We sell steering and control parts to builders of radio-controlled models and small robots. We want our own standard-size analog hobby servo, which turns an arm to the angle that a radio receiver commands.

1. Volume is 100,000 a year.
2. At 6 V it must give 1.99 N m at stall, 375°/s unloaded, and 0.65 N m as working torque in intermittent duty.
3. At stall the output shaft also takes 100 N sideways at its outer end, from any direction.
4. Supply is 4.8 to 6 V, with no more than 4 A at stall. The host cuts pulses or supply within seconds of a jam.
5. Pulses of 0.5 to 2.5 ms at 50 Hz command 180° of travel. The servo must stop itself beyond that and survive a stall there.
6. Play at the output: at most 1.5°.
7. It drops into a panel opening of 42 x 21 mm, lead first, and is held by screws up to M4 on a 48 x 10 mm pattern. The output axis lies on the long centreline, 14 mm (±0.5) inboard of the nearer screw row.
8. At most 31 mm below the mounting face and 19 mm above it. Servos stand side by side, so nowhere wider than 23 mm.
9. Customers' arms fit the standard 25-tooth spline, 5.9 mm across. They need 3.5 mm of it and an M3 screw.
10. The lead is at least 230 mm long, with a three-pole 2.54 mm receiver plug, and stands a 20 N tug.
11. Mass with lead: at most 65 g.
12. It works in dust and grass, but not under water.
13. Owners must be able to open it with a screwdriver to grease or renew the drive train.

We are a maker of small drives. In house or at regular suppliers we have stamping, die casting, plastic and metal moulding, bar turning, milling, gear cutting down to module 0.3, heat treatment, grinding, plating and circuit assembly. Motors, sensors, bearings, cable and fasteners come from the trade.

**Design reasoning**

**Loads that size everything**

1. I design for stall. An output wheel of 16.5 mm pitch diameter fits the width, so its teeth carry 1.99 N m / 8.25 mm = 241 N. The arm adds 100 N at the shaft's end. A stall against the end stop is the third case.

**Folding 256:1 behind the output**

2. The motor is a brushed 17 x 18 mm can: 12 mN m at 3.4 A and 16,000 rpm on 6 V. The speed asks for 16,000 x 6 / 375 = 256:1. At an assumed 65% efficiency, 12 mN m x 256 x 0.65 gives 2.0 N m. The motor stands upright. Laid across the case, it would need 20.8 mm over its two bushes, and there are 18.0 mm between the walls.

3. Four spur stages do it. Three equal ones would need 6.35:1 each. Even a 9-tooth pinion of module 0.5 would then drive a 57-tooth wheel 28.5 mm across, against 23 mm allowed.

4. The three compound gears share two axes. Five axes in a row would take 9 + 9 + 9 + 11.5 = 38.5 mm and put the motor outside the panel opening. Instead, the first and third gears run on one middle pin, 11.5 mm from the output. The second gear turns 9 mm further on, directly above the motor.

5. The second gear needs a bearing below it, where the motor pinion already is. A bridge of the case spans that pinion and carries the bush. The second wheel is a hollow hat, 8 mm inside, that covers the bridge. Outside it is 9.6 mm, which leaves 0.25 mm to the third pinion.

**Teeth for 241 N**

6. I work back from the output at about 90% per stage, take 12 mN m / 1.35 mm at the motor pinion for stage 1, and take root stress as 3.5 x force / (width x module).

| Stage | Teeth | Module | Width | Force | Wheel root |
|---|---|---|---|---|---|
| 1 | 9:51 | 0.3 | 1.0 mm | 9 N | 105 MPa |
| 2 | 11:49 | 0.3 | 1.8 mm | 33 N | 210 MPa |
| 3 | 9:36 | 0.4 | 2.2 mm | 121 N | 480 MPa |
| 4 | 13:33 | 0.5 | 4.2 mm | 241 N | 400 MPa |

Nylon wheels would be light and quiet, but 400 MPa is several times their strength. Stage 1 is brass. The second wheel is tempered 42CrMo4. The third wheel and the first two steel pinions are case-hardened 16MnCr5. The third pinion is 42CrMo4 with hardened running teeth, and the output gear is hardened stainless 420.

7. Each compound gear is a wheel pressed onto its pinion. In one piece, a hob could not run out beside the larger wheel. The pinion's teeth continue at reduced height into a toothed hole, 0.03 mm tight, so torque passes by shape.

**Holding the output straight**

8. The output turns in a plain bush above and a ball bearing below, 7.75 mm apart. The arm's force puts 100 x 14.25 / 7.75 = 184 N on the upper one and 84 N on the lower. The mesh force, 256 N along the line of action, adds 28 N and 228 N. Away from the end stops, the worst directions make that 212 N above and 312 N below. On an end stop, the stop's 326 N puts 326 x 4.4 / 7.75 = 185 N more on the upper one, 397 N in all. Stop and mesh forces, 85° apart, and the arm put about 362 N on the lower. Two 6 x 10 x 3 ball bearings would be simplest, but their static rating is about 218 N. So the upper one is a tin-bronze bush of that size, which sees only 397 / (6 x 3) = 22 MPa, at the cost of some wear and friction. At an assumed coefficient of 0.15, arm and mesh together cost 212 x 0.15 x 3 = 95 mN m, 5% of the stall torque; the mesh alone costs under 1%. The lower is a 6 x 13 x 3.5 ball bearing, sunk 3 mm into the output wheel. Makers rate that size at 345 to about 440 N, so I order it with 400 N or more.

9. The lower bearing's inner ring slides on a hollow boss of the middle case. Bending at its foot is 312 N x 1.75 mm / 19.2 mm³ = 28 MPa, or 33 MPa with the 362 N of a stall on an end stop, against roughly 100 MPa for damp glass-filled nylon. Ribs tie the boss to the walls.

10. The middle pin takes 241 + 121 = 362 N. As a beam between its bushes it sees about 750 N mm, or 955 MPa at 2 mm diameter. At 1.5 mm it would be 2,260 MPa, too much even for hardened bearing steel.

**Knowing the angle and ending the travel**

11. The potentiometer sits on the output axis and reads the arm's own shaft. On an earlier gear it would turn 457° or more, beyond its 220°, and miss the play of the last mesh. Its flatted shaft passes through the hollow boss into a nylon key, which fits the output gear one way only. Its slotted ear gives 10° of trim each way.

12. A 2.5 mm pin on the output wheel meets shoulders in the top case at 105° each way, 15° past the command. Stall puts 1.99 N m / 6.1 mm = 326 N on it. The shoulder has a round seat, so pressure is 326 / (2.1 x 2.3) = 67 MPa instead of a line contact.

**A case that opens in three**

13. The case is three mouldings of PA6-GF30. Die-cast aluminium would cool the motor better, but it would double roughly 13 g of plastic and break the mass limit. Lips inside both seams locate the parts and hinder dust. Four 2 x 32 screws run from the cover through the middle into the top case, with about 6 mm of engagement.

14. The motor's front bush fits a closed pilot with 0.02 mm of play, which sets the first mesh. A peg takes its torque, and ribs in the cover stand 0.1 mm behind its rear bush.

15. The board lies under the motor and is soldered to its tags. It carries the analog controller and four MOSFETs. Three thin wires, with slack, rise to the potentiometer. The 260 mm lead leaves through a grommet that is squeezed from 4.4 to 3.9 mm in its notch.

**Making, at 100,000 a year**

- Case parts and key: injection moulded; case walls have 0.6° of draft.
- Output gear: metal injection moulded, because its spline has a module of 0.24, below our finest hob. It is then tapped, hardened and ground on both bearing seats.
- Other gears: turned from bar and hobbed; wheels are broached.
- Bushes: turned brass, one design in four places; the output's is turned tin bronze.
- Grommet: moulded TPE. Label: die-cut PET. Board: 0.8 mm FR4, with its parts placed and reflowed on one side.
- Bought: motor, potentiometer, ball bearing, pin, screws, and lead with plug.

**Assembly**

1. Press pinions into wheels, the motor pinion onto its shaft, the key into the output gear, bushes into the middle and top case, and the ball bearing into the output gear by its outer ring. Its inner ring slides on.
2. Tilt the first gear, slide it under the bridge, lay it flat and set the pin.
3. Add the second gear, the output gear and the third gear, with grease. Close the top.
4. From below, fit the potentiometer with the board hanging on its wires, centre it on a 1.5 ms pulse and clamp it.
5. Insert the motor with a spot of adhesive, then the grommet and board, and solder.
6. Fit cover, screws and label.

For service, four screws free the top case, and the gears lift out, the first one once its pin is drawn.

**Check against the brief**

1. Volume: not shown yet. These processes suit it, but cycle times must be worked out; output not yet tested.
2. Stall torque and speed: 2.0 N m and 375°/s by calculation; to be tested, since efficiency is assumed. The speed leaves nothing for the gears' drag, which must be worked out and a faster motor ordered to match. While 100 N pulls sideways, as the brief has it at stall, the torque is missed: friction in the bronze bush leaves about 1.9 N m, 0.09 N m short. A motor with 5% more torque would make that up, at about 3.6 A, and more if it is also faster, which must stay within the 4 A allowed. It also takes a plug rated for that current, above the present 3.5 A; the model doesn't have them yet. Working torque: to be tested for heat. At 0.65 N m the winding alone loses about 1.1² x 1.76 = 2 W in a closed plastic case.
3. Side load: met on paper, within the travel and against an end stop. There the bronze bush sees 22 MPa, of about 40 MPa that tin bronze bears when turning slowly, and the lower bearing 362 N of its 400 N, which leaves 10% in hand. The bush's wear, in dust too, is to be tested.
4. Supply: met, 3.4 A of 4 A. There is no current limit, so a long stall burns the motor; its maker must say how many seconds it stands, to set against the host's cut-off.
5. Travel: the stops at 105° each way leave room for it. That the pulses command the full 180° is missed as yet, since it depends on board values that aren't set. Once they are, this is to be tested, and so is a stall on each stop, with 100 N on the shaft's end.
6. Play: about 1.2° estimated; to be tested.
7. Panel: met by the body, 40.5 x 20.2 mm, and by the axis, 13.85 mm from the screw row. The tabs' 4.6 mm holes on 48 x 9.5 mm pass M4 screws on 48 x 10, with 0.05 mm to spare. Socket heads of 7 mm clear the case's end wall, 3.9 mm from the screw's axis, but 8 mm pan heads don't: that wall needs hollows for them, unless the buyer, still to be asked, settles for socket heads. The grommet stands out 5 mm, so the servo goes in tilted, lead end first: to be tested.
8. Heights and width: met, 27.5 mm of 31 below, 16.5 mm of 19 above and 20.2 mm of 23 wide.
9. Spline: met, with 4 mm exposed for the 3.5 mm needed and M3 thread 5.5 mm deep.
10. Lead: length met, 260 mm against 230; tug to be tested.
11. Mass: met on paper, about 60 g of 65 g; a sample is to be weighed. The program states 57 g, which is my tally; about 3 g of wire come on top.
12. Dust: to be tested. The seams have lips but no gasket, and the output shaft has no seal in its 6.3 mm hole; if dust passes there, one must be added.
13. Opening: met for the gears; a new motor also needs soldering, and its adhesive broken. If the buyer counts it as drive train, which is open, it needs a connector and no adhesive.

Two more points stay open. Flank pressure in stage 3 is high, an estimated 2,100 MPa at stall, against about 1,500 MPa for long life; at working torque it is about 1,200 MPa. How many stalls the flanks bear must be worked out, and gear life needs testing. The board's values, above all those that match pulses of 0.5 to 2.5 ms to 180° at the potentiometer, must be worked out from the chosen controller's data sheet before its artwork is released. The model below doesn't have them yet.

design.py (build123d, millimetres) builds the pieces and their assembly, and ends with product, the parts list, where each made piece names the folder of its shop programs. Its other words: bodies: what moves as one, the first standing still; joins: how the copies of a body hold; joints: a tree, each at 0 in the pose drawn; stops: copies that meet at the end of a range; couples: gears, screws, belts and cables; cables: drawn only; order: each copy with the way it comes from, and how far; show: about six seconds of the product at work; yearly: how many are made in a year; spec: the ratings, loads, sizes and flows of such a product; turn: leaves its place by turning; drives: what moves each axis; tools: tool points with their payload. Part 1 of 2:

FILE: design.py
"""Standard-size analog hobby servo: four spur stages of metal, a bronze bush and a ball bearing, a case of three mouldings.

x runs across the case, y along it toward the output, z up from the floor. The three mouldings are built where they stand."""

from math import acos, cos, degrees, pi, radians, sin, tan
from typing import NamedTuple

from build123d import *


# ---- Case ----
LENGTH, WIDTH = 40.5, 20.2  # standard servo size, at the lower seam
TOP_LENGTH, TOP_WIDTH = 40.3, 20  # top case at its seam
COVER_LENGTH, COVER_WIDTH = 40.4, 20.1  # bottom cover at its seam
LOWER_SEAM, UPPER_SEAM, SHOULDER_Z = 5.8, 27.5, 36.4
CORNER_R, SHOULDER_STEP, EDGE_R = 0.7, 0.3, 0.15
WALL = 1.1
DRAFT = 0.6  # degrees, on every moulded wall
LEAD_IN, CHAMFER, BREAK = 0.3, 0.2, 0.1  # at the mouth of seats and on spigots, on small ones, and on turned edges
OUT_Y = (LENGTH - WIDTH) / 2  # output axis, as far from the end as from the sides

# Top case
OVER_TABS, TAB_END_W, TAB_T, TAB_R = 55.4, 19.3, 2.5, 1.5
MOUNT_PITCH = (9.5, 48)  # passes screws up to M4 on the standard servo mounting pattern of 48 x 10
MOUNT_D, MOUNT_SLOT = 4.6, 2.5
RIB_T, RIB_H, RIB_RUN = 0.9, 1.7, 6.3
HOUSING_Z, HOUSING_R, HOUSING_W, HOUSING_BLEND = 38.2, 9.8, 17.4, 3
PAD_Z, PAD_FROM, PAD_TO = 38.7, -14.3, -1.5
STEP_R, PIN_PAD_R = 6.1, 2.5  # curved step round the far axis, small pad over the middle pin
LABEL_W, LABEL_L, LABEL_R, LABEL_T, LABEL_Y = 15.8, 10.5, 0.6, 0.2, -7.5
LABEL_GAP, LABEL_RECESS = 0.1, 0.25
BOSS_D, BOSS_Z, CROWN_D, CROWN_Z = 13, 39.7, 11, 40
SHAFT_HOLE_D = 6.3
CEILING_Z = HOUSING_Z - WALL

# Bottom cover
EASE_Z, EASE_IN = 4.6, 1.3  # the walls curve in from this height, by this much
NOTCH, NOTCH_H = 5.2, 1.5  # corner notches for the screw heads

# Case screws, posts and lips
SCREW_PITCH = (15.2, 35.5)
SCREW_D, SCREW_HEAD_D, SCREW_HEAD_H, SCREW_HEAD_R = 2, 3.2, 1.3, 0.5
SCREW_L, SCREW_THREAD_L, SCREW_LEAD = 32, 8, 0.6
SCREW_HOLE_D, PILOT_D, PILOT_DEPTH = 2.2, 1.7, 7.5
POST_R, TOP_POST_R = 2.1, 1.8
LIP_T, LIP_H, UPPER_LIP_H, LIP_GAP, LIP_END_GAP = 0.85, 0.9, 0.7, 0.05, 0.3  # lips inside both seams
COVER_LIP_FROM, COVER_END_LIP = -4.6, 1.7  # start of the cover's side lips, length of its end lips


# ---- Gear train ----
PRESSURE_ANGLE = 20


class Gear(NamedTuple):
    """An involute spur gear: shift in modules, backlash in mm."""

    module: float
    teeth: int
    shift: float
    backlash: float = 0

    @property
    def tip_d(self):
        return self.module * (self.teeth + 2 + 2 * self.shift)

    @property
    def root_d(self):
        return self.module * (self.teeth - 2.5 + 2 * self.shift)

    def half_tooth(self, radius):
        """Half the angle that a tooth takes up at this radius."""
        alpha, pitch_d = radians(PRESSURE_ANGLE), self.module * self.teeth
        there = acos(min(pitch_d * cos(alpha) / 2 / radius, 1))
        thickness = self.module * (pi / 2 + 2 * self.shift * tan(alpha)) - self.backlash
        return degrees(thickness / pitch_d + tan(alpha) - alpha - tan(there) + there)


ROOT_ROUND = 0.35  # height of the round root, in modules
OVERCUT = 0.02  # the tooth spaces run out this far past a turned blank
SHIFT = 0.4  # keeps the small pinions free of undercut; the wheels carry the backlash
MOTOR_PINION, WHEEL_1 = Gear(0.3, 9, SHIFT), Gear(0.3, 51, -SHIFT, 0.05)  # the finest hob is module 0.3
PINION_1, WHEEL_2 = Gear(0.3, 11, SHIFT), Gear(0.3, 49, -SHIFT, 0.04)
PINION_2, WHEEL_3 = Gear(0.4, 9, SHIFT), Gear(0.4, 36, -SHIFT, 0.04)
PINION_3, OUTPUT_WHEEL = Gear(0.5, 13, SHIFT), Gear(0.5, 33, -SHIFT, 0.05)
MID_Y = OUT_Y - PINION_3.module * (PINION_3.teeth + OUTPUT_WHEEL.teeth) / 2  # middle pin
FAR_Y = MID_Y - PINION_2.module * (PINION_2.teeth + WHEEL_3.teeth) / 2  # far axis: second gear and motor

DECK_Z, DECK_T = 24.2, 1.2
WHEEL_1_T, WHEEL_2_T, WHEEL_3_T, OUTPUT_T = 1, 1.8, 2.2, 4.2  # face widths
GEAR_PLAY, END_PLAY = 0.2, 0.1  # end play of the compound gears; of the middle pin and the output
GEAR_GAP, PINION_OVER = GEAR_PLAY + 0.3, 0.2  # between gears that overlap; the third pinion reaches past its wheel
WHEEL_1_Z = DECK_Z + 0.3
WHEEL_2_Z = WHEEL_1_Z + WHEEL_1_T + GEAR_GAP
PINION_3_Z = WHEEL_2_Z + WHEEL_2_T + GEAR_GAP
OUTPUT_Z = PINION_3_Z + PINION_OVER
OUTPUT_TOP = OUTPUT_Z + OUTPUT_T
WHEEL_3_Z = OUTPUT_TOP + GEAR_GAP
TRAIN_TOP = WHEEL_3_Z + WHEEL_3_T
HAT_D, HAT_BORE, HAT_T = 9.6, 8, 1.8  # raised hub of the second wheel
HAT_H = OUTPUT_TOP - WHEEL_2_Z
BRIDGE_Z = OUTPUT_TOP - HAT_T  # the second gear rests here
PINION_1_L, PINION_2_L, PINION_3_L = PINION_3_Z - WHEEL_1_Z, TRAIN_TOP - BRIDGE_Z, TRAIN_TOP - PINION_3_Z
STUB_1_D, STUB_2_D, STUB_3_D = 3.5, 4.1, 6.8  # shortened teeth that are pressed into the wheels and grip as a knurl does
STUB_PRESS, STUB_ROOT_GAP = 0.03, 0.03  # tight on the diameter, clear of the roots

MID_PIN_D, MID_PIN_L = 2, 15
FIRST_BORE = 2.05  # reamed with an allowance: hardening and the press into its wheel each close it by up to 0.01
THIRD_BORE = FIRST_BORE  # left soft, with the same allowance for the quench of its teeth and the press into its wheel
JOURNAL_D, JOURNAL_L = 1.98, 1.9  # the second pinion is cut on its shaft, whose ground ends run in two bushes
SHAFT_2_L = PINION_2_L + 2 * JOURNAL_L
BUSH_BORE, BUSH_D, BUSH_L, BUSH_PROUD = 2, 3.5, 2, 0.15
BUSH_KNURL = (0.3, 1.5)  # from and to; it grips in the moulded seat
BUSH_CHAMFER = 0.35  # round the thrust face; the third wheel's teeth pass under the far bush's rim
LOWER_BUSH_Z, BRIDGE_BUSH_Z, UPPER_BUSH_Z = WHEEL_1_Z - BUSH_L, BRIDGE_Z - BUSH_L, TRAIN_TOP + GEAR_PLAY
BUSH_BOSS_D, UPPER_BOSS_D, BUSH_FLOOR = 5.2, 7, 0.8  # round the two lower bushes, round the two upper ones, under a bush
CEILING_RIB_H = 1.1  # ties the middle pin's upper boss to both side walls and to its neighbours
PLASTIC_PRESS = 0.03  # interference of metal in the mouldings
BRIDGE_R, BRIDGE_FLAT, BRIDGE_ROOF_Z = 3.6, 0.8, BRIDGE_BUSH_Z - BUSH_FLOOR  # bridge over the motor pinion, open toward the first wheel
TUCK, TUCK_TILT = 2.2, 30  # the first gear slides this far under the bridge, tilted, and is then laid flat
WELL_BAY = 8  # break in the side lips beside the first wheel

# Output gear: sintered from a moulded blank, since neither hob nor broach cuts so fine a spline
SPLINE_TEETH, SPLINE_D, SPLINE_ROOT_D, SPLINE_LAND = 25, 5.9, 5.3, 0.1  # standard 25-tooth servo spline
SPLINE_TOP, SPLINE_CHAMFER = 44, 0.35
SPLINE_L = 4.8  # its lower end lies inside the boss
ARM_SCREW_D, ARM_SCREW_DRILL, ARM_SCREW_SINK = 3, 2.5, 3.4  # M3 for the arm screw
ARM_THREAD_L, ARM_HOLE_L = 5.5, 7.5
HUB_D = 7  # shoulder under the upper bearing
BEARING_BORE, BEARING_D, BEARING_W = 6, 10, 3  # the upper one is a plain bush
SHAFT_BUSH_BORE = 6.01  # reamed, to run with 0.02 of play on the ground shaft
LOWER_BEARING_D, LOWER_BEARING_W = 13, 3.5
LOWER_RING_T = 0.9  # its rings
RING_GAP, RING_RELIEF = 0.03, 0.15  # the gap between them, and the step that clears the other ring
RING_PRESS, RING_PLAY = 0.01, 0.01  # the outer ring turns under the load and sits in an M6 seat; the inner ring slides on
UPPER_BEARING_Z, COLLAR_D = 35.9, 12.2
RECESS_DEPTH, RELIEF_DEPTH = 3, 3.2  # seat of the lower bearing, and the relief over its inner ring
LOWER_BEARING_Z = OUTPUT_Z + RECESS_DEPTH - LOWER_BEARING_W
KEY_W, KEY_OFFSET, KEY_H, KEY_POCKET = 3.7, 1, 1.8, 1.9  # off centre, so that it fits one way only
KEY_GRIP = 0.01  # a finger-tight fit on the potentiometer's shaft, free of play
KEY_Z = OUTPUT_Z + RELIEF_DEPTH + KEY_POCKET - KEY_H
STOP_D, STOP_H, STOP_RADIUS = 2.5, 2.6, 6.1  # stop pin, moulded on the wheel
STOP_ANGLE = 105  # each way from centre, 15 degrees past the commanded travel
STOP_T, STOP_SEAT, STOP_CORE_D, STOP_CORE_AT = 4.2, 0.9, 1.6, (7.6, -2.6)  # a shoulder, the depth of its round seat, its cored hole
FOOT_D, FOOT_FLAT = 7.6, 3.1  # foot of the deck's bearing boss
DECK_RIBS, DECK_RIB_T, DECK_RIB_PITCH = 3, 0.9, 2.2  # brace that boss against the last mesh, to each side and to the end

# ---- Motor, potentiometer, board and lead ----
MOTOR_D, MOTOR_L, MOTOR_CAP, MOTOR_WALL = 17, 18, 2, 0.5
MOTOR_Z = LOWER_BUSH_Z - BUSH_FLOOR  # its face seats here
MOTOR_PILOT_D, MOTOR_PILOT_H, PILOT_PLAY = 5.5, 1.6, 0.02  # its front bush centres it in the deck
MOTOR_BOSS_D, MOTOR_BOSS_H = 4, 1.2  # its rear bush, which the cover backs
MOTOR_PEG_X, MOTOR_PEG_D, MOTOR_PEG_H = 5.5, 1.5, 1  # a peg of the deck enters a hole in its face, clocks it and takes its torque
MOTOR_GAP, MOTOR_ROOM, POCKET_OPEN = 0.05, 0.15, 2  # round it in its pocket and in the cover; the pocket opens this far past its axis
MOTOR_SHAFT_D, MOTOR_SHAFT_L, SHAFT_PLAY = 1.5, 4.3, 0.02
MOTOR_PINION_L, MOTOR_KNURL_D = 2, 1.58  # only the crests of the shaft's knurl bite into the pinion's drilled bore
TAG_X, TAG_W, TAG_T, TAG_L = 5.6, 1.8, 0.5, 2.2  # motor's solder tags
SEAT_RIB_T, LEDGE_W = 0.9, 8  # ribs under the deck, and the ledge over the board
POT_D, POT_H, POT_BASE_T, POT_SEAT_H, POT_GAP = 12, 5, 0.8, 2, 0.05
POT_BUSH_D, POT_BUSH_H, POT_SHAFT_D, POT_FLAT, POT_FLAT_L = 3.2, 3, 2, 0.5, 1.9
POT_EAR_RADIUS, POT_EAR_ANGLE, POT_EAR_D, POT_SCREW_L = 8.1, -55, 4, 5
POT_TRIM = 10  # degrees each way in the ear's slot, to set the centre
POT_TAG_PITCH, POT_TAG_Y, POT_TAG = 2.5, 3, (1.2, 0.3, 2)
POT_Z = DECK_Z - DECK_T
POT_EAR = (POT_EAR_RADIUS * cos(radians(POT_EAR_ANGLE)), POT_EAR_RADIUS * sin(radians(POT_EAR_ANGLE)))
BOARD_W, BOARD_L, BOARD_T = 15.8, 36, 0.8  # its parts face the cover
BOARD_Z = MOTOR_Z - MOTOR_L - END_PLAY - BOARD_T
BOARD_NOTCH_X, BOARD_NOTCH_Y, BOARD_NOTCH_R = 5.3, 15.4, 1  # corners cut away for the posts
GUIDE_X, GUIDE_Y, GUIDE_NOTCH, GUIDE_GAP = 7.1, 11.5, 2.4, 0.05  # two legs of the middle case guide it by notches in its edges
BOARD_MOTOR_HOLE, TAG_SLOT = 4.6, (0.7, 2.4)
LEAD_PADS, LEAD_HOLE = [(x, 13) for x in (-2.3, 0, 2.3)], 0.9  # ground, supply, pulse
POT_PADS, POT_HOLE = [(x, 9.3) for x in (-6.2, -4.4, -2.6)], 0.6  # ground, wiper, reference
WIRE_D, POT_WIRE_D, LEAD_L = 1.2, 0.7, 260
POT_LOOP_Y, POT_LOOP_R = 3.5, 2.5  # slack of the sensor wires, so that the board lifts out on them
GROMMET_W, GROMMET_H, GROMMET_FLANGE, GROMMET_FLANGE_T = 5.6, 4.4, 0.7, 1
GROMMET_TAIL, GROMMET_TIP, GROMMET_R = 4, (5.2, 2.8), 0.5
GROMMET_SLOT, CABLE_NOTCH_H = 1, 3.9  # the slot grips the lead, and the notch squeezes the grommet's neck
LEAD_Z = LOWER_SEAM + GROMMET_H / 2
PLUG, PLUG_PITCH, PLUG_KEY = (7.9, 14, 2.7), 2.54, 0.5  # standard three-pole receiver plug
PLUG_SOCKET, PLUG_WINDOW = 1, (1.4, 2.5, 1)
LEAD_COIL = [(6, 45, 32), (17.5, 180, 17), (15, 180, 17), (12.5, 180, 17), (7, 180, None)]  # radius, turn, straight after it

# Ratings at 6 V
STALL_TORQUE, WORKING_TORQUE, SPEED, VOLTS, STALL_AMPS, GRAMS = 1.99, 0.65, 375, 6, 3.4, 57
ARM_L = 20  # of the user's arm, to which the loads on the spline refer

UP = (Align.CENTER, Align.CENTER, Align.MIN)
DOWN = (Align.CENTER, Align.CENTER, Align.MAX)
SLOPE = tan(radians(DRAFT))


def level(z):
    return Plane.XY.offset(z)


def drafted(amount, mode=Mode.ADD):
    """Extrudes the last sketch up or down, with walls that lean in by the draft."""
    prisms = extrude(amount=amount, dir=(0, 0, 1), mode=Mode.PRIVATE)
    box = prisms.bounding_box()
    base = level(box.min.Z) if amount > 0 else -level(box.max.Z)
    add([prism.draft(prism.faces().sort_by(Axis.Z)[1:-1], base, DRAFT) for prism in prisms.solids()], mode=mode)


def polar(radius, angle):
    return radius * cos(radians(angle)), radius * sin(radians(angle))


def edges_at(builder, z):
    return builder.edges().filter_by(lambda e: abs(e.bounding_box().min.Z - z) < 1e-4 and abs(e.bounding_box().max.Z - z) < 1e-4)


def rim(builder, z, d):
    """The circular edges of diameter d at height z."""
    return edges_at(builder, z).filter_by(GeomType.CIRCLE).filter_by(lambda e: abs(2 * e.radius - d) < 0.02)


def peg(x, y, d, root, tip, mode=Mode.ADD):
    """A round boss or cored hole with draft: d at its tip, wider at its root."""
    wide = d / 2 + abs(tip - root) * SLOPE
    with Locations((x, y, min(root, tip))):
        Cone(*((wide, d / 2) if tip > root else (d / 2, wide)), abs(tip - root), align=UP, mode=mode)


def seat(x, y, d, mouth, floor, lead_in=LEAD_IN):
    """A short, straight seat with a chamfered mouth."""
    way = 1 if floor > mouth else -1
    with BuildSketch(Plane((x, y, 0), x_dir=(1, 0, 0), z_dir=(0, -1, 0))) as half:
        Polygon((0, mouth), (d / 2 + lead_in, mouth), (d / 2, mouth + way * lead_in), (d / 2, floor), (0, floor), align=None)
    return revolve(half.sketch, Axis((x, y, 0), (0, 0, 1)), mode=Mode.PRIVATE)


def corner_posts(radius):
    """Plan of the four screw posts, each run out into its corner."""
    with BuildSketch() as plan:
        with GridLocations(SCREW_PITCH[0] + 4 * radius, SCREW_PITCH[1] + 4 * radius, 2, 2):
            RectangleRounded(6 * radius, 6 * radius, radius)
    return plan.sketch


def toothed(gear, tip_d=None):
    """Outline of a gear with rounded roots and a tooth on +x."""
    tip, root, pitch = (tip_d or gear.tip_d) / 2, gear.root_d / 2, 360 / gear.teeth
    start = max(root + ROOT_ROUND * gear.module, gear.module * gear.teeth * cos(radians(PRESSURE_ANGLE)) / 2)
    radii = [start + (tip - start) * (k / 4) ** 1.5 for k in range(5)]
    rising, falling = ([polar(r, side * gear.half_tooth(r)) for r in radii] for side in (-1, 1))
    with BuildLine() as tooth:
        Spline(rising)
        ThreePointArc(rising[-1], (tip, 0), falling[-1])
        Spline(falling[::-1])
        ThreePointArc(falling[0], polar(root, pitch / 2), polar(start, pitch - gear.half_tooth(start)))
    with BuildSketch() as outline:
        add(Face(Wire([edge.rotate(Axis.Z, k * pitch) for k in range(gear.teeth) for edge in tooth.edges()])))
    return outline.sketch


def spline_outline():
    """Corners of the spline's V-shaped teeth, with a land at tip and root."""
    pitch, land = 360 / SPLINE_TEETH, degrees(SPLINE_LAND / SPLINE_D)
    tooth = [(SPLINE_ROOT_D, land - pitch / 2), (SPLINE_D, -land), (SPLINE_D, land), (SPLINE_ROOT_D, pitch / 2 - land)]
    return [polar(d / 2, k * pitch + a) for k in range(SPLINE_TEETH) for d, a in tooth]


def stub_hole(pinion, stub_d):
    """Corners of the broached hole that grips a pinion's shortened teeth."""
    outer, inner = (stub_d - STUB_PRESS) / 2, pinion.root_d / 2 + ROOT_ROUND * pinion.module
    flank = [(r, pinion.half_tooth(r)) for r in (inner, (inner + outer) / 2, outer)]
    land = [(outer, k * flank[-1][1] / 2) for k in (-1, 0, 1)]
    tooth = [(r, -a) for r, a in flank] + land + flank[::-1] + [(pinion.root_d / 2 + STUB_ROOT_GAP, 180 / pinion.teeth)]
    return [polar(r, k * 360 / pinion.teeth + a) for k in range(pinion.teeth) for r, a in tooth]


def d_shaft(d):
    """Section of the potentiometer's flatted shaft."""
    with BuildSketch() as section:
        Circle(d / 2)
        with Locations((0, POT_FLAT)):
            Rectangle(d, d, align=(Align.CENTER, Align.MIN), mode=Mode.SUBTRACT)
    return section.sketch


def key_outline(width):
    with BuildSketch() as outline:
        with Locations((0, KEY_OFFSET / 2)):
            SlotCenterToCenter(KEY_OFFSET, width, rotation=90)
    return outline.sketch


# ---- Mouldings ----
def gear_room():
    """The hollow of the top case. The two stop shoulders stand in it, tied to ceiling and side walls, and the ribs of the bush bosses"""
    stop_z, right_stop = OUTPUT_TOP + LEAD_IN, Location((0, OUT_Y), 90 - STOP_ANGLE)
    with BuildPart() as shoulders:
        with BuildSketch(level(CEILING_Z)):
            with Locations(right_stop), Locations((BEARING_D / 2 + RING_RELIEF, STOP_SEAT - STOP_D / 2)):
                Rectangle(WIDTH / 2, STOP_T, align=(Align.MIN, Align.MAX))
            with Locations((0, MID_Y)):
                Circle(WHEEL_3.tip_d / 2 + GEAR_GAP, mode=Mode.SUBTRACT)
        drafted(stop_z - CEILING_Z)
        with Locations(right_stop):
            peg(STOP_RADIUS, 0, STOP_D, stop_z, UPPER_BEARING_Z, Mode.SUBTRACT)
            peg(*STOP_CORE_AT, STOP_CORE_D, stop_z, CEILING_Z, Mode.SUBTRACT)
        mirror(about=Plane.YZ)
    with BuildPart() as room:
        with BuildSketch(level(UPPER_SEAM)):
            Rectangle(TOP_WIDTH - 2 * WALL, TOP_LENGTH - 2 * WALL)
            add(corner_posts(TOP_POST_R), mode=Mode.SUBTRACT)
        drafted(SHOULDER_Z - WALL - UPPER_SEAM)
        with BuildSketch(level(SHOULDER_Z - WALL)):
            with Locations((0, OUT_Y)):
                Circle(HOUSING_R - WALL)
            with Locations((0, PAD_FROM + WALL)):
                Rectangle(HOUSING_W - 2 * WALL, OUT_Y - PAD_FROM - WALL, align=(Align.CENTER, Align.MIN))
            with Locations((0, FAR_Y)):
                Circle(STEP_R - WALL)
            with Locations((0, MID_Y)):
                Circle(WHEEL_3.tip_d / 2 + LEAD_IN)
        drafted(CEILING_Z - SHOULDER_Z + WALL)
        with BuildSketch(level(CEILING_Z)):
            with Locations((0, MID_Y)):
                Rectangle(WIDTH, RIB_T)
                Rectangle(RIB_T, 2 * (MID_Y - FAR_Y))
        drafted(-CEILING_RIB_H, Mode.SUBTRACT)
        add(shoulders.part, mode=Mode.SUBTRACT)
    return room.part


def make_top_case():
    tab_z, foot_z, boss_z = UPPER_SEAM + TAB_T, SHOULDER_Z - SHOULDER_STEP, UPPER_BUSH_Z + BUSH_PROUD
    bearing_top, step_in = UPPER_BEARING_Z + BEARING_W + END_PLAY, SHOULDER_STEP + (foot_z - UPPER_SEAM) * SLOPE
    with BuildPart() as case:
        # Mounting tabs with rounded upper edges
        with BuildSketch(level(UPPER_SEAM)) as tabs:
            side = [(TAB_END_W / 2, -OVER_TABS / 2), (TOP_WIDTH / 2, CORNER_R - TOP_LENGTH / 2), (TOP_WIDTH / 2, TOP_LENGTH / 2 - CORNER_R), (TAB_END_W / 2, OVER_TABS / 2)]
            Polygon(*side, *[(-x, -y) for x, y in side], align=None)
            fillet(tabs.vertices().filter_by(lambda v: abs(v.Y) > TOP_LENGTH / 2), TAB_R)
        drafted(TAB_T)
        fillet(edges_at(case, tab_z), EDGE_R)
        with BuildSketch(level(tab_z)):
            with GridLocations(*MOUNT_PITCH, 2, 2):
                Circle(MOUNT_D / 2 + TAB_T * SLOPE)
            with GridLocations(MOUNT_PITCH[0], OVER_TABS, 2, 2):
                Rectangle(MOUNT_SLOT, OVER_TABS - MOUNT_PITCH[1])
        drafted(-TAB_T, Mode.SUBTRACT)

        # Shell with a fine step round its shoulder, and the tabs' ribs
        with BuildSketch(level(UPPER_SEAM)):
            RectangleRounded(TOP_WIDTH, TOP_LENGTH, CORNER_R)
        drafted(foot_z - UPPER_SEAM)
        with BuildSketch(level(foot_z)):
            RectangleRounded(TOP_WIDTH - 2 * step_in, TOP_LENGTH - 2 * step_in, CORNER_R - step_in)
        drafted(SHOULDER_STEP)
        fillet(edges_at(case, SHOULDER_Z), EDGE_R)
        with BuildSketch(Plane.YZ):
            wall_y = TOP_LENGTH / 2 - EDGE_R
            Polygon((-wall_y - RIB_RUN, tab_z), (wall_y + RIB_RUN, tab_z), (wall_y, tab_z + RIB_H), (-wall_y, tab_z + RIB_H), align=None)
        extrude(amount=RIB_T / 2, both=True)

        # Gear housing with its curved step, label pad and bearing boss
        with BuildSketch(level(foot_z)) as housing:
            with Locations((0, OUT_Y)):
                Circle(HOUSING_R)
            with Locations((0, PAD_FROM)):
                Rectangle(HOUSING_W, OUT_Y - PAD_FROM, align=(Align.CENTER, Align.MIN))
            fillet(housing.vertices().filter_by(lambda v: 0 < v.Y < OUT_Y), HOUSING_BLEND)
            with Locations((0, FAR_Y)):
                Circle(STEP_R)
        drafted(HOUSING_Z - foot_z)
        fillet(edges_at(case, HOUSING_Z), EDGE_R)
        with BuildSketch(level(foot_z)):
            with Locations((0, PAD_FROM)):
                Rectangle(HOUSING_W, PAD_TO - PAD_FROM, align=(Align.CENTER, Align.MIN))
            with Locations((0, MID_Y)):
                Circle(PIN_PAD_R)
        drafted(PAD_Z - foot_z)
        fillet(edges_at(case, PAD_Z), EDGE_R)
        with BuildSketch(level(PAD_Z)):
            with Locations((0, LABEL_Y)):
                RectangleRounded(LABEL_W + 2 * LABEL_GAP, LABEL_L + 2 * LABEL_GAP, LABEL_R + LABEL_GAP)
        drafted(-LABEL_RECESS, Mode.SUBTRACT)
        peg(0, OUT_Y, BOSS_D, HOUSING_Z, BOSS_Z)
        peg(0, OUT_Y, CROWN_D, BOSS_Z, CROWN_Z)
        fillet(rim(case, BOSS_Z, BOSS_D) + rim(case, CROWN_Z, CROWN_D), EDGE_R)

        # Room for the gears, seats of the upper bearing and both bushes, pilot holes
        add(gear_room(), mode=Mode.SUBTRACT)
        peg(0, OUT_Y, COLLAR_D, CEILING_Z, UPPER_BEARING_Z)
        add(seat(0, OUT_Y, BEARING_D - PLASTIC_PRESS, UPPER_BEARING_Z, bearing_top, RING_RELIEF), mode=Mode.SUBTRACT)
        peg(0, OUT_Y, SHAFT_HOLE_D, bearing_top, CROWN_Z, Mode.SUBTRACT)
        for y in (MID_Y, FAR_Y):
            peg(0, y, UPPER_BOSS_D, CEILING_Z, boss_z)
            add(seat(0, y, BUSH_D - PLASTIC_PRESS, boss_z, UPPER_BUSH_Z + BUSH_L, CHAMFER), mode=Mode.SUBTRACT)
        for x, y in SCREW_PLACES:
            add(seat(x, y, PILOT_D, UPPER_SEAM, UPPER_SEAM + PILOT_DEPTH), mode=Mode.SUBTRACT)
    return case.part


def motor_bore():
    """The motor's pilot in the deck, closed all round, and the room for its pinion under the bridge."""
    pilot_d, pilot_top = MOTOR_PILOT_D + PILOT_PLAY, MOTOR_Z + MOTOR_PILOT_H
    with BuildPart() as bore:
        add(seat(0, FAR_Y, pilot_d, MOTOR_Z, pilot_top, CHAMFER))
        peg(0, FAR_Y, pilot_d - 2 * (BRIDGE_ROOF_Z - pilot_top) * SLOPE, pilot_top, BRIDGE_ROOF_Z)
    return bore.part


def cable_notch():
    """The notch for the grommet in the end wall."""
    with BuildPart() as notch:
        with BuildSketch(level(LOWER_SEAM)):
            with Locations((0, LENGTH / 2 - WALL / 2)):
                Rectangle(GROMMET_W, 3 * WALL)
        drafted(CABLE_NOTCH_H)
    return notch.part


def make_middle_case():
    inside_w, inside_l = WIDTH - 2 * WALL, LENGTH - 2 * WALL
    lip_w, lip_l = TOP_WIDTH - 2 * WALL - 2 * LIP_GAP, TOP_LENGTH - 2 * WALL - 2 * LIP_GAP
    pocket_r = MOTOR_D / 2 + MOTOR_GAP + (MOTOR_Z - LOWER_SEAM) * SLOPE
    ledge_z, ear_z = BOARD_Z + BOARD_T, POT_Z - POT_H
    bearing_top, lip_top, waist = LOWER_BEARING_Z + LOWER_BEARING_W, UPPER_SEAM + UPPER_LIP_H, (LOWER_SEAM + UPPER_SEAM) / 2
    with BuildPart() as case:
        with BuildSketch(level(LOWER_SEAM)):
            RectangleRounded(WIDTH, LENGTH, CORNER_R)
        drafted(UPPER_SEAM - LOWER_SEAM)
        chamfer(edges_at(case, UPPER_SEAM), BREAK)

        # Lips, and the well for the lower gears with the ribs of the bearing boss
        with BuildSketch(level(UPPER_SEAM)):
            Rectangle(lip_w, lip_l)
            add(corner_posts(POST_R + LIP_END_GAP), mode=Mode.SUBTRACT)
        drafted(UPPER_LIP_H)
        chamfer(edges_at(case, lip_top), CHAMFER)
        with BuildSketch(level(lip_top)):
            Rectangle(lip_w - 2 * LIP_T, lip_l - 2 * LIP_T)
            add(corner_posts(POST_R), mode=Mode.SUBTRACT)
            with Locations((0, MID_Y)):
                Rectangle(lip_w + 2 * LIP_GAP, WELL_BAY)
            with Locations((0, OUT_Y)):
                with GridLocations(0, DECK_RIB_PITCH, 1, DECK_RIBS):
                    Rectangle(WIDTH, DECK_RIB_T, mode=Mode.SUBTRACT)
                with GridLocations(DECK_RIB_PITCH, 0, DECK_RIBS, 1):
                    Rectangle(DECK_RIB_T, WIDTH, align=(Align.CENTER, Align.MIN), mode=Mode.SUBTRACT)
        drafted(DECK_Z - lip_top, Mode.SUBTRACT)
        peg(0, OUT_Y, LOWER_BEARING_D + 2 * GEAR_GAP, lip_top, LOWER_BEARING_Z - GEAR_GAP, Mode.SUBTRACT)

        # Motor pocket and electronics room with a curved wall between them
        with BuildSketch(level(LOWER_SEAM)) as room:
            Rectangle(inside_w, inside_l)
            add(corner_posts(POST_R), mode=Mode.SUBTRACT)
            with Locations((0, FAR_Y)):
                Circle(pocket_r + LIP_T, mode=Mode.SUBTRACT)
                Rectangle(WIDTH, WIDTH, align=(Align.CENTER, Align.MAX), mode=Mode.SUBTRACT)
            fillet(room.vertices().group_by(Axis.Y)[0], CORNER_R)
        drafted(POT_Z - LOWER_SEAM, Mode.SUBTRACT)
        with BuildSketch(level(LOWER_SEAM)):
            Rectangle(inside_w, inside_l)
            add(corner_posts(POST_R), mode=Mode.SUBTRACT)
            with Locations((0, FAR_Y - POCKET_OPEN)):
                Rectangle(WIDTH, WIDTH, align=(Align.CENTER, Align.MAX), mode=Mode.INTERSECT)
        drafted(POT_Z - LOWER_SEAM, Mode.SUBTRACT)
        with BuildSketch(level(LOWER_SEAM)):
            with Locations((0, FAR_Y)):
                Circle(pocket_r)
        drafted(POT_Z - LOWER_SEAM, Mode.SUBTRACT)
        with BuildSketch(level(LOWER_SEAM)):
            with Locations((0, FAR_Y)):
                Circle(pocket_r + LIP_T)
                Circle(pocket_r, mode=Mode.SUBTRACT)
                Rectangle(LEDGE_W, WIDTH, align=(Align.CENTER, Align.MIN), mode=Mode.INTERSECT)
        drafted(ledge_z - LOWER_SEAM)
        add(cable_notch(), mode=Mode.SUBTRACT)

        # A rib on each side wall, with a leg that guides the board inside the cover's lip
        rib_z = LOWER_SEAM + LIP_H + LIP_END_GAP
        rib_draft, leg_draft = (POT_Z - rib_z) * SLOPE, (rib_z - BOARD_Z) * SLOPE
        with BuildSketch(level(POT_Z)):
            with GridLocations(GUIDE_X + inside_w / 2, 0, 2, 1), Locations((0, GUIDE_Y)):
                Rectangle(inside_w / 2 - GUIDE_X + 2 * (rib_draft + leg_draft), SEAT_RIB_T + 2 * (rib_draft + leg_draft))
        drafted(rib_z - POT_Z)
        with BuildSketch(level(rib_z)):
            with GridLocations(GUIDE_X + BOARD_W / 2, 0, 2, 1), Locations((0, GUIDE_Y)):
                Rectangle(BOARD_W / 2 - GUIDE_X + 2 * leg_draft, SEAT_RIB_T + 2 * leg_draft)
        drafted(BOARD_Z - rib_z)
        chamfer(edges_at(case, BOARD_Z), CHAMFER)

        # Ribs that the motor seats on with the peg that clocks it, and the bridge over its pinion
        with BuildSketch(level(POT_Z)):
            with Locations((0, FAR_Y)):
                Circle(BRIDGE_R)
                Rectangle(inside_w, SEAT_RIB_T)
                Rectangle(SEAT_RIB_T, inside_w)
            with Locations((0, MID_Y)):
                Circle(BUSH_BOSS_D / 2)
        drafted(MOTOR_Z - POT_Z)
        peg(MOTOR_PEG_X, FAR_Y, MOTOR_PEG_D, POT_Z, MOTOR_Z - MOTOR_PEG_H)
        chamfer(edges_at(case, MOTOR_Z - MOTOR_PEG_H), CHAMFER)
        with BuildSketch(level(DECK_Z)):
            with Locations((0, FAR_Y)):
                Circle(BRIDGE_R)
            with Locations((0, FAR_Y + BRIDGE_FLAT)):
                Rectangle(WIDTH, BRIDGE_R, align=(Align.CENTER, Align.MIN), mode=Mode.SUBTRACT)
        drafted(BRIDGE_ROOF_Z + WALL - DECK_Z)
        peg(0, FAR_Y, BUSH_BOSS_D, BRIDGE_ROOF_Z, BRIDGE_Z - BUSH_PROUD)
        add(motor_bore(), mode=Mode.SUBTRACT)
        add(seat(0, FAR_Y, BUSH_D - PLASTIC_PRESS, BRIDGE_Z - BUSH_PROUD, BRIDGE_BUSH_Z, CHAMFER), mode=Mode.SUBTRACT)
        add(seat(0, MID_Y, BUSH_D - PLASTIC_PRESS, DECK_Z, LOWER_BUSH_Z, CHAMFER), mode=Mode.SUBTRACT)

        # Hollow boss for the lower bearing, seat and screw boss of the potentiometer
        with BuildSketch(level(DECK_Z)):
            with Locations((0, OUT_Y)):
                Circle(FOOT_D / 2)
            with Locations((0, OUT_Y - FOOT_FLAT)):
                Rectangle(FOOT_D, FOOT_D, align=(Align.CENTER, Align.MAX), mode=Mode.SUBTRACT)
        drafted(LOWER_BEARING_Z - DECK_Z)
        with Locations((0, OUT_Y, LOWER_BEARING_Z)):
            Cylinder((BEARING_BORE - RING_PLAY) / 2, LOWER_BEARING_W, align=UP)
        chamfer(edges_at(case, bearing_top), LEAD_IN)
        peg(0, OUT_Y, POT_D + 2 * WALL, POT_Z, POT_Z - POT_SEAT_H)
        peg(POT_EAR[0], OUT_Y + POT_EAR[1], POT_EAR_D, POT_Z, ear_z)
        peg(0, OUT_Y, POT_D + 2 * POT_GAP, ear_z, POT_Z, Mode.SUBTRACT)
        peg(0, OUT_Y, POT_BUSH_D, POT_Z, bearing_top, Mode.SUBTRACT)
        add(seat(POT_EAR[0], OUT_Y + POT_EAR[1], PILOT_D, ear_z, POT_Z), mode=Mode.SUBTRACT)

        # Screw holes, cored from both ends
        for x, y in SCREW_PLACES:
            peg(x, y, SCREW_HOLE_D, LOWER_SEAM, waist, Mode.SUBTRACT)
            peg(x, y, SCREW_HOLE_D, UPPER_SEAM, waist, Mode.SUBTRACT)
    return case.part


def eased_section(width):
    """Section of the bottom cover, with walls that curve in toward the floor."""
    knee = (width / 2 - (LOWER_SEAM - EASE_Z) * SLOPE, EASE_Z)
    with BuildSketch() as section:
        with BuildLine():
            Polyline((0, LOWER_SEAM), (width / 2, LOWER_SEAM), knee)
            TangentArc(knee, (width / 2 - EASE_IN, 0), tangent=(-SLOPE, -1))
            Line((width / 2 - EASE_IN, 0), (0, 0))
            mirror(about=Plane.YZ)
        make_face()
    return section.sketch


def make_bottom_cover():
    lip_w, lip_l = WIDTH - 2 * WALL - 2 * LIP_GAP, LENGTH - 2 * WALL - 2 * LIP_GAP
    lip_top, ledge_z = LOWER_SEAM + LIP_H, BOARD_Z - END_PLAY
    with BuildPart() as cover:
        with BuildSketch(Plane.XZ):
            add(eased_section(COVER_WIDTH))
        extrude(amount=LENGTH, both=True)
        with BuildSketch(Plane.YZ):
            add(eased_section(COVER_LENGTH))
        extrude(amount=WIDTH, both=True, mode=Mode.INTERSECT)
        fillet(cover.edges().filter_by(lambda e: e.bounding_box().size.Z > 0.5), CORNER_R)
        with BuildSketch():
            with GridLocations(WIDTH, LENGTH, 2, 2):
                RectangleRounded(2 * NOTCH, 2 * NOTCH, CORNER_R)
        drafted(NOTCH_H, Mode.SUBTRACT)

        # Lips, broken for the motor, its wall and the grommet
        with BuildSketch(level(LOWER_SEAM)):
            Rectangle(lip_w, lip_l)
            add(corner_posts(POST_R + LIP_END_GAP), mode=Mode.SUBTRACT)
            with Locations((0, COVER_LIP_FROM)):
                Rectangle(WIDTH, COVER_LIP_FROM + SCREW_PITCH[1] / 2 - POST_R, align=(Align.CENTER, Align.MAX), mode=Mode.SUBTRACT)
            Rectangle(SCREW_PITCH[0] - 2 * (POST_R + COVER_END_LIP), LENGTH, mode=Mode.SUBTRACT)
        drafted(LIP_H)
        chamfer(edges_at(cover, lip_top), CHAMFER)

        # The tray, with a ledge for the board over each notch and a cross of ribs behind the motor
        with BuildSketch(level(lip_top)):
            Rectangle(lip_w - 2 * LIP_T, lip_l - 2 * LIP_T)
            add(corner_posts(POST_R), mode=Mode.SUBTRACT)
        drafted(ledge_z - lip_top, Mode.SUBTRACT)
        with BuildSketch(level(ledge_z)):
            Rectangle(BOARD_W, BOARD_L)
            with GridLocations(WIDTH, LENGTH, 2, 2):
                RectangleRounded(2 * (NOTCH + WALL), 2 * (NOTCH + WALL), CORNER_R + WALL, mode=Mode.SUBTRACT)
        drafted(WALL - ledge_z, Mode.SUBTRACT)
        peg(0, FAR_Y, MOTOR_D + 2 * MOTOR_ROOM, lip_top, BOARD_Z + BOARD_T, Mode.SUBTRACT)
        with BuildSketch(level(WALL)):
            with Locations((0, FAR_Y)):
                Rectangle(MOTOR_BOSS_D, SEAT_RIB_T)
                Rectangle(SEAT_RIB_T, MOTOR_BOSS_D)
        drafted(MOTOR_Z - MOTOR_L - MOTOR_BOSS_H - END_PLAY - WALL)
        for x, y in SCREW_PLACES:
            peg(x, y, SCREW_HOLE_D, LOWER_SEAM, NOTCH_H, Mode.SUBTRACT)
    return cover.part


def make_drive_key():
    with BuildPart() as key:
        extrude(key_outline(KEY_W + PLASTIC_PRESS), KEY_H)
        chamfer(edges_at(key, KEY_H), CHAMFER)
        extrude(d_shaft(POT_SHAFT_D - KEY_GRIP), KEY_H, mode=Mode.SUBTRACT)
        chamfer(key.faces().sort_by(Axis.Z)[0].inner_wires()[0].edges(), LEAD_IN)
    return key.part


def make_grommet():
    """Built along z, which points out of the case from the outer face of its wall; y is up."""
    flange = (GROMMET_W + 2 * GROMMET_FLANGE, GROMMET_H + GROMMET_FLANGE)
    inner = -WALL - GROMMET_H * SLOPE
    with BuildPart() as grommet:
        with BuildSketch(level(inner)):
            Rectangle(GROMMET_W, GROMMET_H)
        extrude(amount=-inner)
        with BuildSketch(level(0), level(inner - GROMMET_FLANGE_T)):
            with Locations((0, GROMMET_FLANGE / 2)):
                RectangleRounded(*flange, GROMMET_R)
        extrude(amount=GROMMET_FLANGE_T)
        with BuildSketch(level(GROMMET_FLANGE_T)):
            RectangleRounded(GROMMET_W + GROMMET_FLANGE, GROMMET_H - GROMMET_FLANGE, CORNER_R)
        with BuildSketch(level(GROMMET_FLANGE_T + GROMMET_TAIL)):
            RectangleRounded(*GROMMET_TIP, CORNER_R)
        loft(ruled=True)
        extrude(wire_slot(), GROMMET_FLANGE_T + GROMMET_TAIL, both=True, mode=Mode.SUBTRACT)
    return grommet.part


def wire_slot():
    with BuildSketch() as slot:
        SlotCenterToCenter(2 * WIRE_D, GROMMET_SLOT)
    return slot.sketch


def make_label():
    with BuildPart() as label:
        with BuildSketch():
            RectangleRounded(LABEL_W, LABEL_L, LABEL_R)
        extrude(amount=LABEL_T)
    return label.part


# ---- Gears ----
def output_profile():
    """Corners (radius, z) of the output gear, from the spline's end to the underside of the wheel."""
    top, spline, journal = SPLINE_TOP - OUTPUT_Z, SPLINE_D / 2, (BEARING_BORE - RING_PLAY) / 2
    shoulder, wheel = UPPER_BEARING_Z - OUTPUT_Z, OUTPUT_WHEEL.tip_d / 2
    return [(spline - SPLINE_CHAMFER, top), (spline, top - SPLINE_CHAMFER), (spline, top - SPLINE_L), (journal, top - SPLINE_L - CHAMFER),
            (journal, shoulder), (HUB_D / 2, shoulder), (HUB_D / 2 + (shoulder - OUTPUT_T) * SLOPE, OUTPUT_T), (wheel, OUTPUT_T), (wheel, 0)]


def make_output_gear():
    top = SPLINE_TOP - OUTPUT_Z
    with BuildPart() as gear:
        with BuildSketch(Plane.XZ):
            Polygon((0, top), *output_profile(), (0, 0), align=None)
        revolve(axis=Axis.Z)
        with BuildSketch():
            Circle(OUTPUT_WHEEL.tip_d)
            add(toothed(OUTPUT_WHEEL, OUTPUT_WHEEL.tip_d + OVERCUT), mode=Mode.SUBTRACT)
        extrude(amount=OUTPUT_T, mode=Mode.SUBTRACT)
        with BuildSketch(level(top)):
            Circle(SPLINE_D)
            Polygon(*spline_outline(), align=None, mode=Mode.SUBTRACT)
        extrude(amount=-SPLINE_L, mode=Mode.SUBTRACT)

        # Tapped hole for the arm screw
        with BuildSketch(Plane.XZ):
            point = ARM_SCREW_DRILL / 2 / tan(radians(59))
            Polygon((0, top), (ARM_SCREW_SINK / 2, top), (ARM_SCREW_D / 2, top - (ARM_SCREW_SINK - ARM_SCREW_D) / 2), (ARM_SCREW_D / 2, top - ARM_THREAD_L),
                    (ARM_SCREW_DRILL / 2, top - ARM_THREAD_L), (ARM_SCREW_DRILL / 2, top - ARM_HOLE_L), (0, top - ARM_HOLE_L - point), align=None)
        revolve(axis=Axis.Z, mode=Mode.SUBTRACT)

        # Seat of the lower bearing, key pocket and stop pin
        add(seat(0, 0, LOWER_BEARING_D - RING_PRESS, 0, RECESS_DEPTH, BREAK), mode=Mode.SUBTRACT)
        Cylinder(LOWER_BEARING_D / 2 - LOWER_RING_T, RELIEF_DEPTH, align=UP, mode=Mode.SUBTRACT)
        extrude(key_outline(KEY_W), RELIEF_DEPTH + KEY_POCKET, mode=Mode.SUBTRACT)
        peg(0, STOP_RADIUS, STOP_D, OUTPUT_T, OUTPUT_T + STOP_H)
    return gear.part


def pinion_profile(gear, length, stub_d, stub_l):
    """Corners (radius, z) of a turned pinion, from the end of its stub."""
    tip = gear.tip_d / 2
    return [(stub_d / 2 - CHAMFER, 0), (stub_d / 2, CHAMFER), (stub_d / 2, stub_l), (tip, stub_l), (tip, length)]


def stub_pinion(gear, length, bore, stub_d, stub_l):
    with BuildPart() as pinion:
        with BuildSketch(Plane.XZ):
            Polygon((bore / 2 + BREAK, 0), *pinion_profile(gear, length, stub_d, stub_l), (bore / 2 + BREAK, length), (bore / 2, length - BREAK), (bore / 2, BREAK), align=None)
        revolve(axis=Axis.Z)
        extrude(toothed(gear, gear.tip_d + OVERCUT), length, mode=Mode.INTERSECT)
    return pinion.part


def flat_wheel(gear, thickness, pinion, stub_d):
    with BuildPart() as wheel:
        with BuildSketch():
            add(toothed(gear))
            Polygon(*stub_hole(pinion, stub_d), align=None, mode=Mode.SUBTRACT)
        extrude(amount=thickness)
    return wheel.part


def make_motor_pinion():
    with BuildPart() as pinion:
        extrude(toothed(MOTOR_PINION), MOTOR_PINION_L)
        add(seat(0, 0, MOTOR_SHAFT_D, 0, MOTOR_PINION_L, BREAK), mode=Mode.SUBTRACT)
    return pinion.part


def make_first_wheel():
    return flat_wheel(WHEEL_1, WHEEL_1_T, PINION_1, STUB_1_D)


def make_first_pinion():
    return stub_pinion(PINION_1, PINION_1_L, FIRST_BORE, STUB_1_D, WHEEL_1_T)


def make_second_wheel():
    with BuildPart() as wheel:
        extrude(toothed(WHEEL_2), WHEEL_2_T)
        Cylinder(HAT_D / 2, HAT_H, align=UP)
        chamfer(edges_at(wheel, HAT_H), CHAMFER)
        Cylinder(HAT_BORE / 2, HAT_H - HAT_T, align=UP, mode=Mode.SUBTRACT)
        with BuildSketch():
            Polygon(*stub_hole(PINION_2, STUB_2_D), align=None)
        extrude(amount=HAT_H, mode=Mode.SUBTRACT)
    return wheel.part


def journal_profile(d):
    """Corners (radius, z) of a journal, from its end to its shoulder."""
    return [(d / 2 - CHAMFER, 0), (d / 2, CHAMFER), (d / 2, JOURNAL_L)]


def make_second_pinion():
    lower = journal_profile(JOURNAL_D)
    teeth = [(r, JOURNAL_L + z) for r, z in pinion_profile(PINION_2, PINION_2_L, STUB_2_D, HAT_T)]
    upper = [(r, SHAFT_2_L - z) for r, z in reversed(lower)]
    with BuildPart() as pinion:
        with BuildSketch(Plane.XZ):
            Polygon((0, 0), *lower, *teeth, *upper, (0, SHAFT_2_L), align=None)
        revolve(axis=Axis.Z)
        extrude(toothed(PINION_2, PINION_2.tip_d + OVERCUT), SHAFT_2_L, mode=Mode.INTERSECT)
    return pinion.part


def make_third_wheel():
    return flat_wheel(WHEEL_3, WHEEL_3_T, PINION_3, STUB_3_D)


def make_third_pinion():
    return stub_pinion(PINION_3, PINION_3_L, THIRD_BORE, STUB_3_D, WHEEL_3_T)


def make_pin_bush():
    with BuildPart() as bush:
        Cylinder(BUSH_D / 2, BUSH_L, align=UP)
        chamfer(edges_at(bush, 0), BREAK)
        chamfer(edges_at(bush, BUSH_L), BUSH_CHAMFER)
        add(seat(0, 0, BUSH_BORE, BUSH_L, 0, CHAMFER), mode=Mode.SUBTRACT)
    return bush.part


def make_shaft_bush():
    with BuildPart() as bush:
        Cylinder(BEARING_D / 2, BEARING_W, align=UP)
        Cylinder(SHAFT_BUSH_BORE / 2, BEARING_W, align=UP, mode=Mode.SUBTRACT)
        chamfer(bush.edges().filter_by(GeomType.CIRCLE), BREAK)
    return bush.part


def board_outline():
    with BuildSketch() as outline:
        Rectangle(BOARD_W, BOARD_L)
        with GridLocations(2 * BOARD_NOTCH_X + BOARD_W, 2 * BOARD_NOTCH_Y + BOARD_W, 2, 2):
            RectangleRounded(BOARD_W, BOARD_W, BOARD_NOTCH_R, mode=Mode.SUBTRACT)
        with GridLocations(2 * (GUIDE_X - GUIDE_GAP) + BOARD_W, 0, 2, 1), Locations((0, GUIDE_Y)):
            RectangleRounded(BOARD_W, GUIDE_NOTCH, BOARD_NOTCH_R / 2, mode=Mode.SUBTRACT)
        with Locations((0, FAR_Y)):
            Circle(BOARD_MOTOR_HOLE / 2, mode=Mode.SUBTRACT)
    return outline.sketch


def make_control_board():
    with BuildPart() as board:
        with BuildSketch():
            add(board_outline())
            with Locations((-TAG_X, FAR_Y), (TAG_X, FAR_Y)):
                SlotOverall(TAG_SLOT[1], TAG_SLOT[0], rotation=90, mode=Mode.SUBTRACT)
            with Locations(*LEAD_PADS):
                Circle(LEAD_HOLE / 2, mode=Mode.SUBTRACT)
            with Locations(*POT_PADS):
                Circle(POT_HOLE / 2, mode=Mode.SUBTRACT)
        extrude(amount=BOARD_T)
    return board.part


# ---- Bought parts ----
def make_motor_can():
    with BuildPart() as motor:
        Cylinder(MOTOR_D / 2, MOTOR_L - MOTOR_CAP, align=DOWN)
        fillet(edges_at(motor, 0), CORNER_R)
        Cylinder(MOTOR_D / 2 - MOTOR_WALL, MOTOR_L, align=DOWN)  # end cap with the brushes
        Cylinder(MOTOR_BOSS_D / 2, MOTOR_L + MOTOR_BOSS_H, align=DOWN)  # rear bush
        Cylinder(MOTOR_PILOT_D / 2, MOTOR_PILOT_H, align=UP)  # front bush
        chamfer(edges_at(motor, MOTOR_PILOT_H), LEAD_IN)
        with Locations((MOTOR_PEG_X, 0, 0)):
            Cylinder(MOTOR_PEG_D / 2 + MOTOR_GAP, MOTOR_PEG_H + LEAD_IN, align=DOWN, mode=Mode.SUBTRACT)
        with Locations((-TAG_X, 0, -MOTOR_L), (TAG_X, 0, -MOTOR_L)):
            Box(TAG_T, TAG_W, TAG_L, align=DOWN)
        with Locations((0, 0, -MOTOR_L)):
            Cylinder(MOTOR_SHAFT_D / 2 + SHAFT_PLAY, MOTOR_L + MOTOR_PILOT_H, align=UP, mode=Mode.SUBTRACT)
    return motor.part


def make_motor_shaft():
    with BuildPart() as shaft:
        with Locations((0, 0, END_PLAY - MOTOR_L)):
            Cylinder(MOTOR_SHAFT_D / 2, MOTOR_L + MOTOR_SHAFT_L - END_PLAY, align=UP)
        with Locations((0, 0, MOTOR_SHAFT_L)):
            Cylinder(MOTOR_KNURL_D / 2, MOTOR_PINION_L, align=DOWN)
        chamfer(edges_at(shaft, MOTOR_SHAFT_L), BREAK)
    return shaft.part

def make_potentiometer():
    ear_arc = CenterArc((0, 0), POT_EAR_RADIUS, POT_EAR_ANGLE - POT_TRIM, 2 * POT_TRIM)
    with BuildPart() as pot:
        Cylinder(POT_D / 2 - END_PLAY, POT_H, align=DOWN)
        Cylinder(POT_BUSH_D / 2, POT_BUSH_H, align=UP)
        chamfer(edges_at(pot, POT_BUSH_H) + rim(pot, 0, POT_D - 2 * END_PLAY), LEAD_IN)
        with BuildSketch(level(-POT_H - POT_BASE_T)):
            Circle(POT_D / 2)
            with PolarLocations(POT_EAR_RADIUS / 2, 2, POT_EAR_ANGLE - POT_TRIM, 2 * POT_TRIM, endpoint=True):
                Rectangle(POT_EAR_RADIUS, POT_EAR_D)
            SlotArc(ear_arc, POT_EAR_D)
            SlotArc(ear_arc, SCREW_HOLE_D, mode=Mode.SUBTRACT)
        extrude(amount=POT_BASE_T)
        with Locations((0, POT_TAG_Y, -POT_H - POT_BASE_T)), GridLocations(POT_TAG_PITCH, 0, 3, 1):
            Box(*POT_TAG, align=DOWN)
        with Locations((0, 0, -POT_H / 2)):
            Cylinder(POT_SHAFT_D / 2 + SHAFT_PLAY, POT_H + POT_BUSH_H, align=UP, mode=Mode.SUBTRACT)
    return pot.part


def make_potentiometer_shaft():
    top = KEY_Z + KEY_H - END_PLAY - POT_Z
    with BuildPart() as shaft:
        with Locations((0, 0, END_PLAY - POT_H / 2)):
            Cylinder(POT_SHAFT_D / 2, top + POT_H / 2 - END_PLAY, align=UP)
        chamfer(edges_at(shaft, top), CHAMFER)
        with Locations((0, POT_FLAT, top - POT_FLAT_L)):
            Box(POT_SHAFT_D, POT_SHAFT_D, POT_H, align=(Align.CENTER, Align.MIN, Align.MIN), mode=Mode.SUBTRACT)
    return shaft.part


def inner_ring(width, ring_t):
    with BuildPart() as ring:
        Cylinder(BEARING_BORE / 2 + ring_t, width, align=UP)
        Cylinder(BEARING_BORE / 2, width, align=UP, mode=Mode.SUBTRACT)
        chamfer(rim(ring, 0, BEARING_BORE) + rim(ring, width, BEARING_BORE), BREAK)
    return ring.part


def outer_ring(d, width, ring_t):
    """Balls and cage are one solid with it"""
    with BuildPart() as ring:
        Cylinder(d / 2, width, align=UP)
        chamfer(ring.edges().filter_by(GeomType.CIRCLE), BREAK)
        Cylinder(BEARING_BORE / 2 + ring_t + RING_GAP, width, align=UP, mode=Mode.SUBTRACT)
        with Locations((0, 0, 0), (0, 0, width)):
            Cylinder(d / 2 - ring_t, 2 * RING_RELIEF, mode=Mode.SUBTRACT)
    return ring.part


def make_lower_inner_ring():
    return inner_ring(LOWER_BEARING_W, LOWER_RING_T)


def make_lower_outer_ring():
    return outer_ring(LOWER_BEARING_D, LOWER_BEARING_W, LOWER_RING_T)


def make_middle_pin():
    with BuildPart() as pin:
        Cylinder(MID_PIN_D / 2, MID_PIN_L, align=UP)
        chamfer(pin.edges().filter_by(GeomType.CIRCLE), CHAMFER)
    return pin.part


def pan_screw(length):
    with BuildPart() as screw:
        Cylinder(SCREW_HEAD_D / 2, SCREW_HEAD_H, align=UP)
        fillet(edges_at(screw, SCREW_HEAD_H), SCREW_HEAD_R)
        Cylinder(SCREW_D / 2, length, align=DOWN)
        chamfer(edges_at(screw, -length), LEAD_IN)
        with BuildSketch(level(SCREW_HEAD_H)):  # cross recess
            Rectangle(SCREW_D, SCREW_D / 4)
            Rectangle(SCREW_D / 4, SCREW_D)
        extrude(amount=-SCREW_HEAD_H * 0.7, mode=Mode.SUBTRACT)
    return screw.part


def make_case_screw():
    return pan_screw(SCREW_L)


def make_potentiometer_screw():
    return pan_screw(POT_SCREW_L)


def make_plug():
    """Its wires enter at the origin; the sockets open toward +y. Two chamfered edges key it."""
    width, length, height = PLUG
    with BuildPart() as plug:
        Box(width, length, height, align=(Align.CENTER, Align.MIN, Align.CENTER))
        chamfer(plug.edges().filter_by(Axis.Y).group_by(Axis.Z)[-1], PLUG_KEY)
        with Locations((0, length, 0)), GridLocations(PLUG_PITCH, 0, 3, 1):
            Box(PLUG_SOCKET, length, PLUG_SOCKET, mode=Mode.SUBTRACT)  # sockets
        with Locations((0, length / 3, height / 2)), GridLocations(PLUG_PITCH, 0, 3, 1):
            Box(*PLUG_WINDOW, mode=Mode.SUBTRACT)  # windows for the contacts' barbs
    return plug.part


# ---- Places ----
SCREW_PLACES = [(i * SCREW_PITCH[0] / 2, j * SCREW_PITCH[1] / 2) for i in (-1, 1) for j in (-1, 1)]


def meshed(wheel, wheel_angle, pinion, toward):
    """The angle at which a pinion, lying in that direction from its wheel, meshes with it."""
    return (toward + 180 + (180 + (toward - wheel_angle) * wheel.teeth) / pinion.teeth) % 360


ANGLE_3 = meshed(OUTPUT_WHEEL, 0, PINION_3, -90)
ANGLE_2 = meshed(WHEEL_3, ANGLE_3, PINION_2, -90)
ANGLE_1 = meshed(WHEEL_2, ANGLE_2, PINION_1, 90)
MOTOR_ANGLE = meshed(WHEEL_1, ANGLE_1, MOTOR_PINION, -90)
GROMMET_END = LENGTH / 2 + GROMMET_FLANGE_T + GROMMET_TAIL


def lead_stations():
    """(x, y, z, heading) along the lead, which drops from the grommet and lies in a flat coil behind the case."""
    x, y, z, heading, left = 0, GROMMET_END, LEAD_Z, 90, LEAD_L
    stations = [(x, y, z, heading)]
    for radius, turn, straight in LEAD_COIL:
        for _ in range(turn // 45):
            dx, dy = polar(2 * radius * sin(radians(22.5)), heading + 22.5)
            x, y, heading = x + dx, y + dy, heading + 45
            stations.append((x, y, z, heading))
        left -= radius * radians(turn) + (straight or 0)
        dx, dy = polar(straight or left, heading)
        x, y, z = x + dx, y + dy, WIRE_D / 2 if straight else PLUG[2] / 2
        stations.append((x, y, z, heading))
    return stations


def lead_wire(side, colour):
    """One core of the lead, from its pad on the board to the plug. side: -1, 0 or 1 along x."""
    pad_x, pad_y = LEAD_PADS[1 - side]
    points = [["case", [-pad_x, pad_y, BOARD_Z + BOARD_T], [0, 0, 1]], ["case", [side * WIRE_D, LENGTH / 2 - WALL - 2 * GROMMET_FLANGE_T, LEAD_Z], [0, 1, 0]]]
    stations = lead_stations()
    for k, (x, y, z, heading) in enumerate(stations, 1):
        dx, dy = polar(side * (PLUG_PITCH if k == len(stations) else WIRE_D), heading - 90)
        points.append(["case", [x + dx, y + dy, z], [*polar(1, heading), 0]])
    return {"d": WIRE_D, "finish": f"{colour} plastic", "through": points}


def sensor_wire(side, colour):
    """From a tag of the potentiometer, in a loop toward the motor, to its pad on the board."""
    pad_x, pad_y = POT_PADS[1 - side]
    tag = [side * POT_TAG_PITCH, OUT_Y + POT_TAG_Y, POT_Z - POT_H - POT_BASE_T - POT_TAG[2]]
    pad = [-pad_x, pad_y, BOARD_Z + BOARD_T]
    loop_x, loop_z = (tag[0] + pad[0]) / 2, (tag[2] + pad[2]) / 2
    points = [(tag, [0, 0, -1]), ([tag[0], pad_y, loop_z + POT_LOOP_R], [0, -1, 0]), ([loop_x, POT_LOOP_Y - POT_LOOP_R, loop_z], [0, 0, -1]),
              ([pad[0], POT_LOOP_Y + POT_LOOP_R, loop_z - POT_LOOP_R], [0, 1, 0]), (pad, [0, 0, -1])]
    return {"d": POT_WIRE_D, "finish": f"{colour} plastic", "through": [["case", *point] for point in points]}
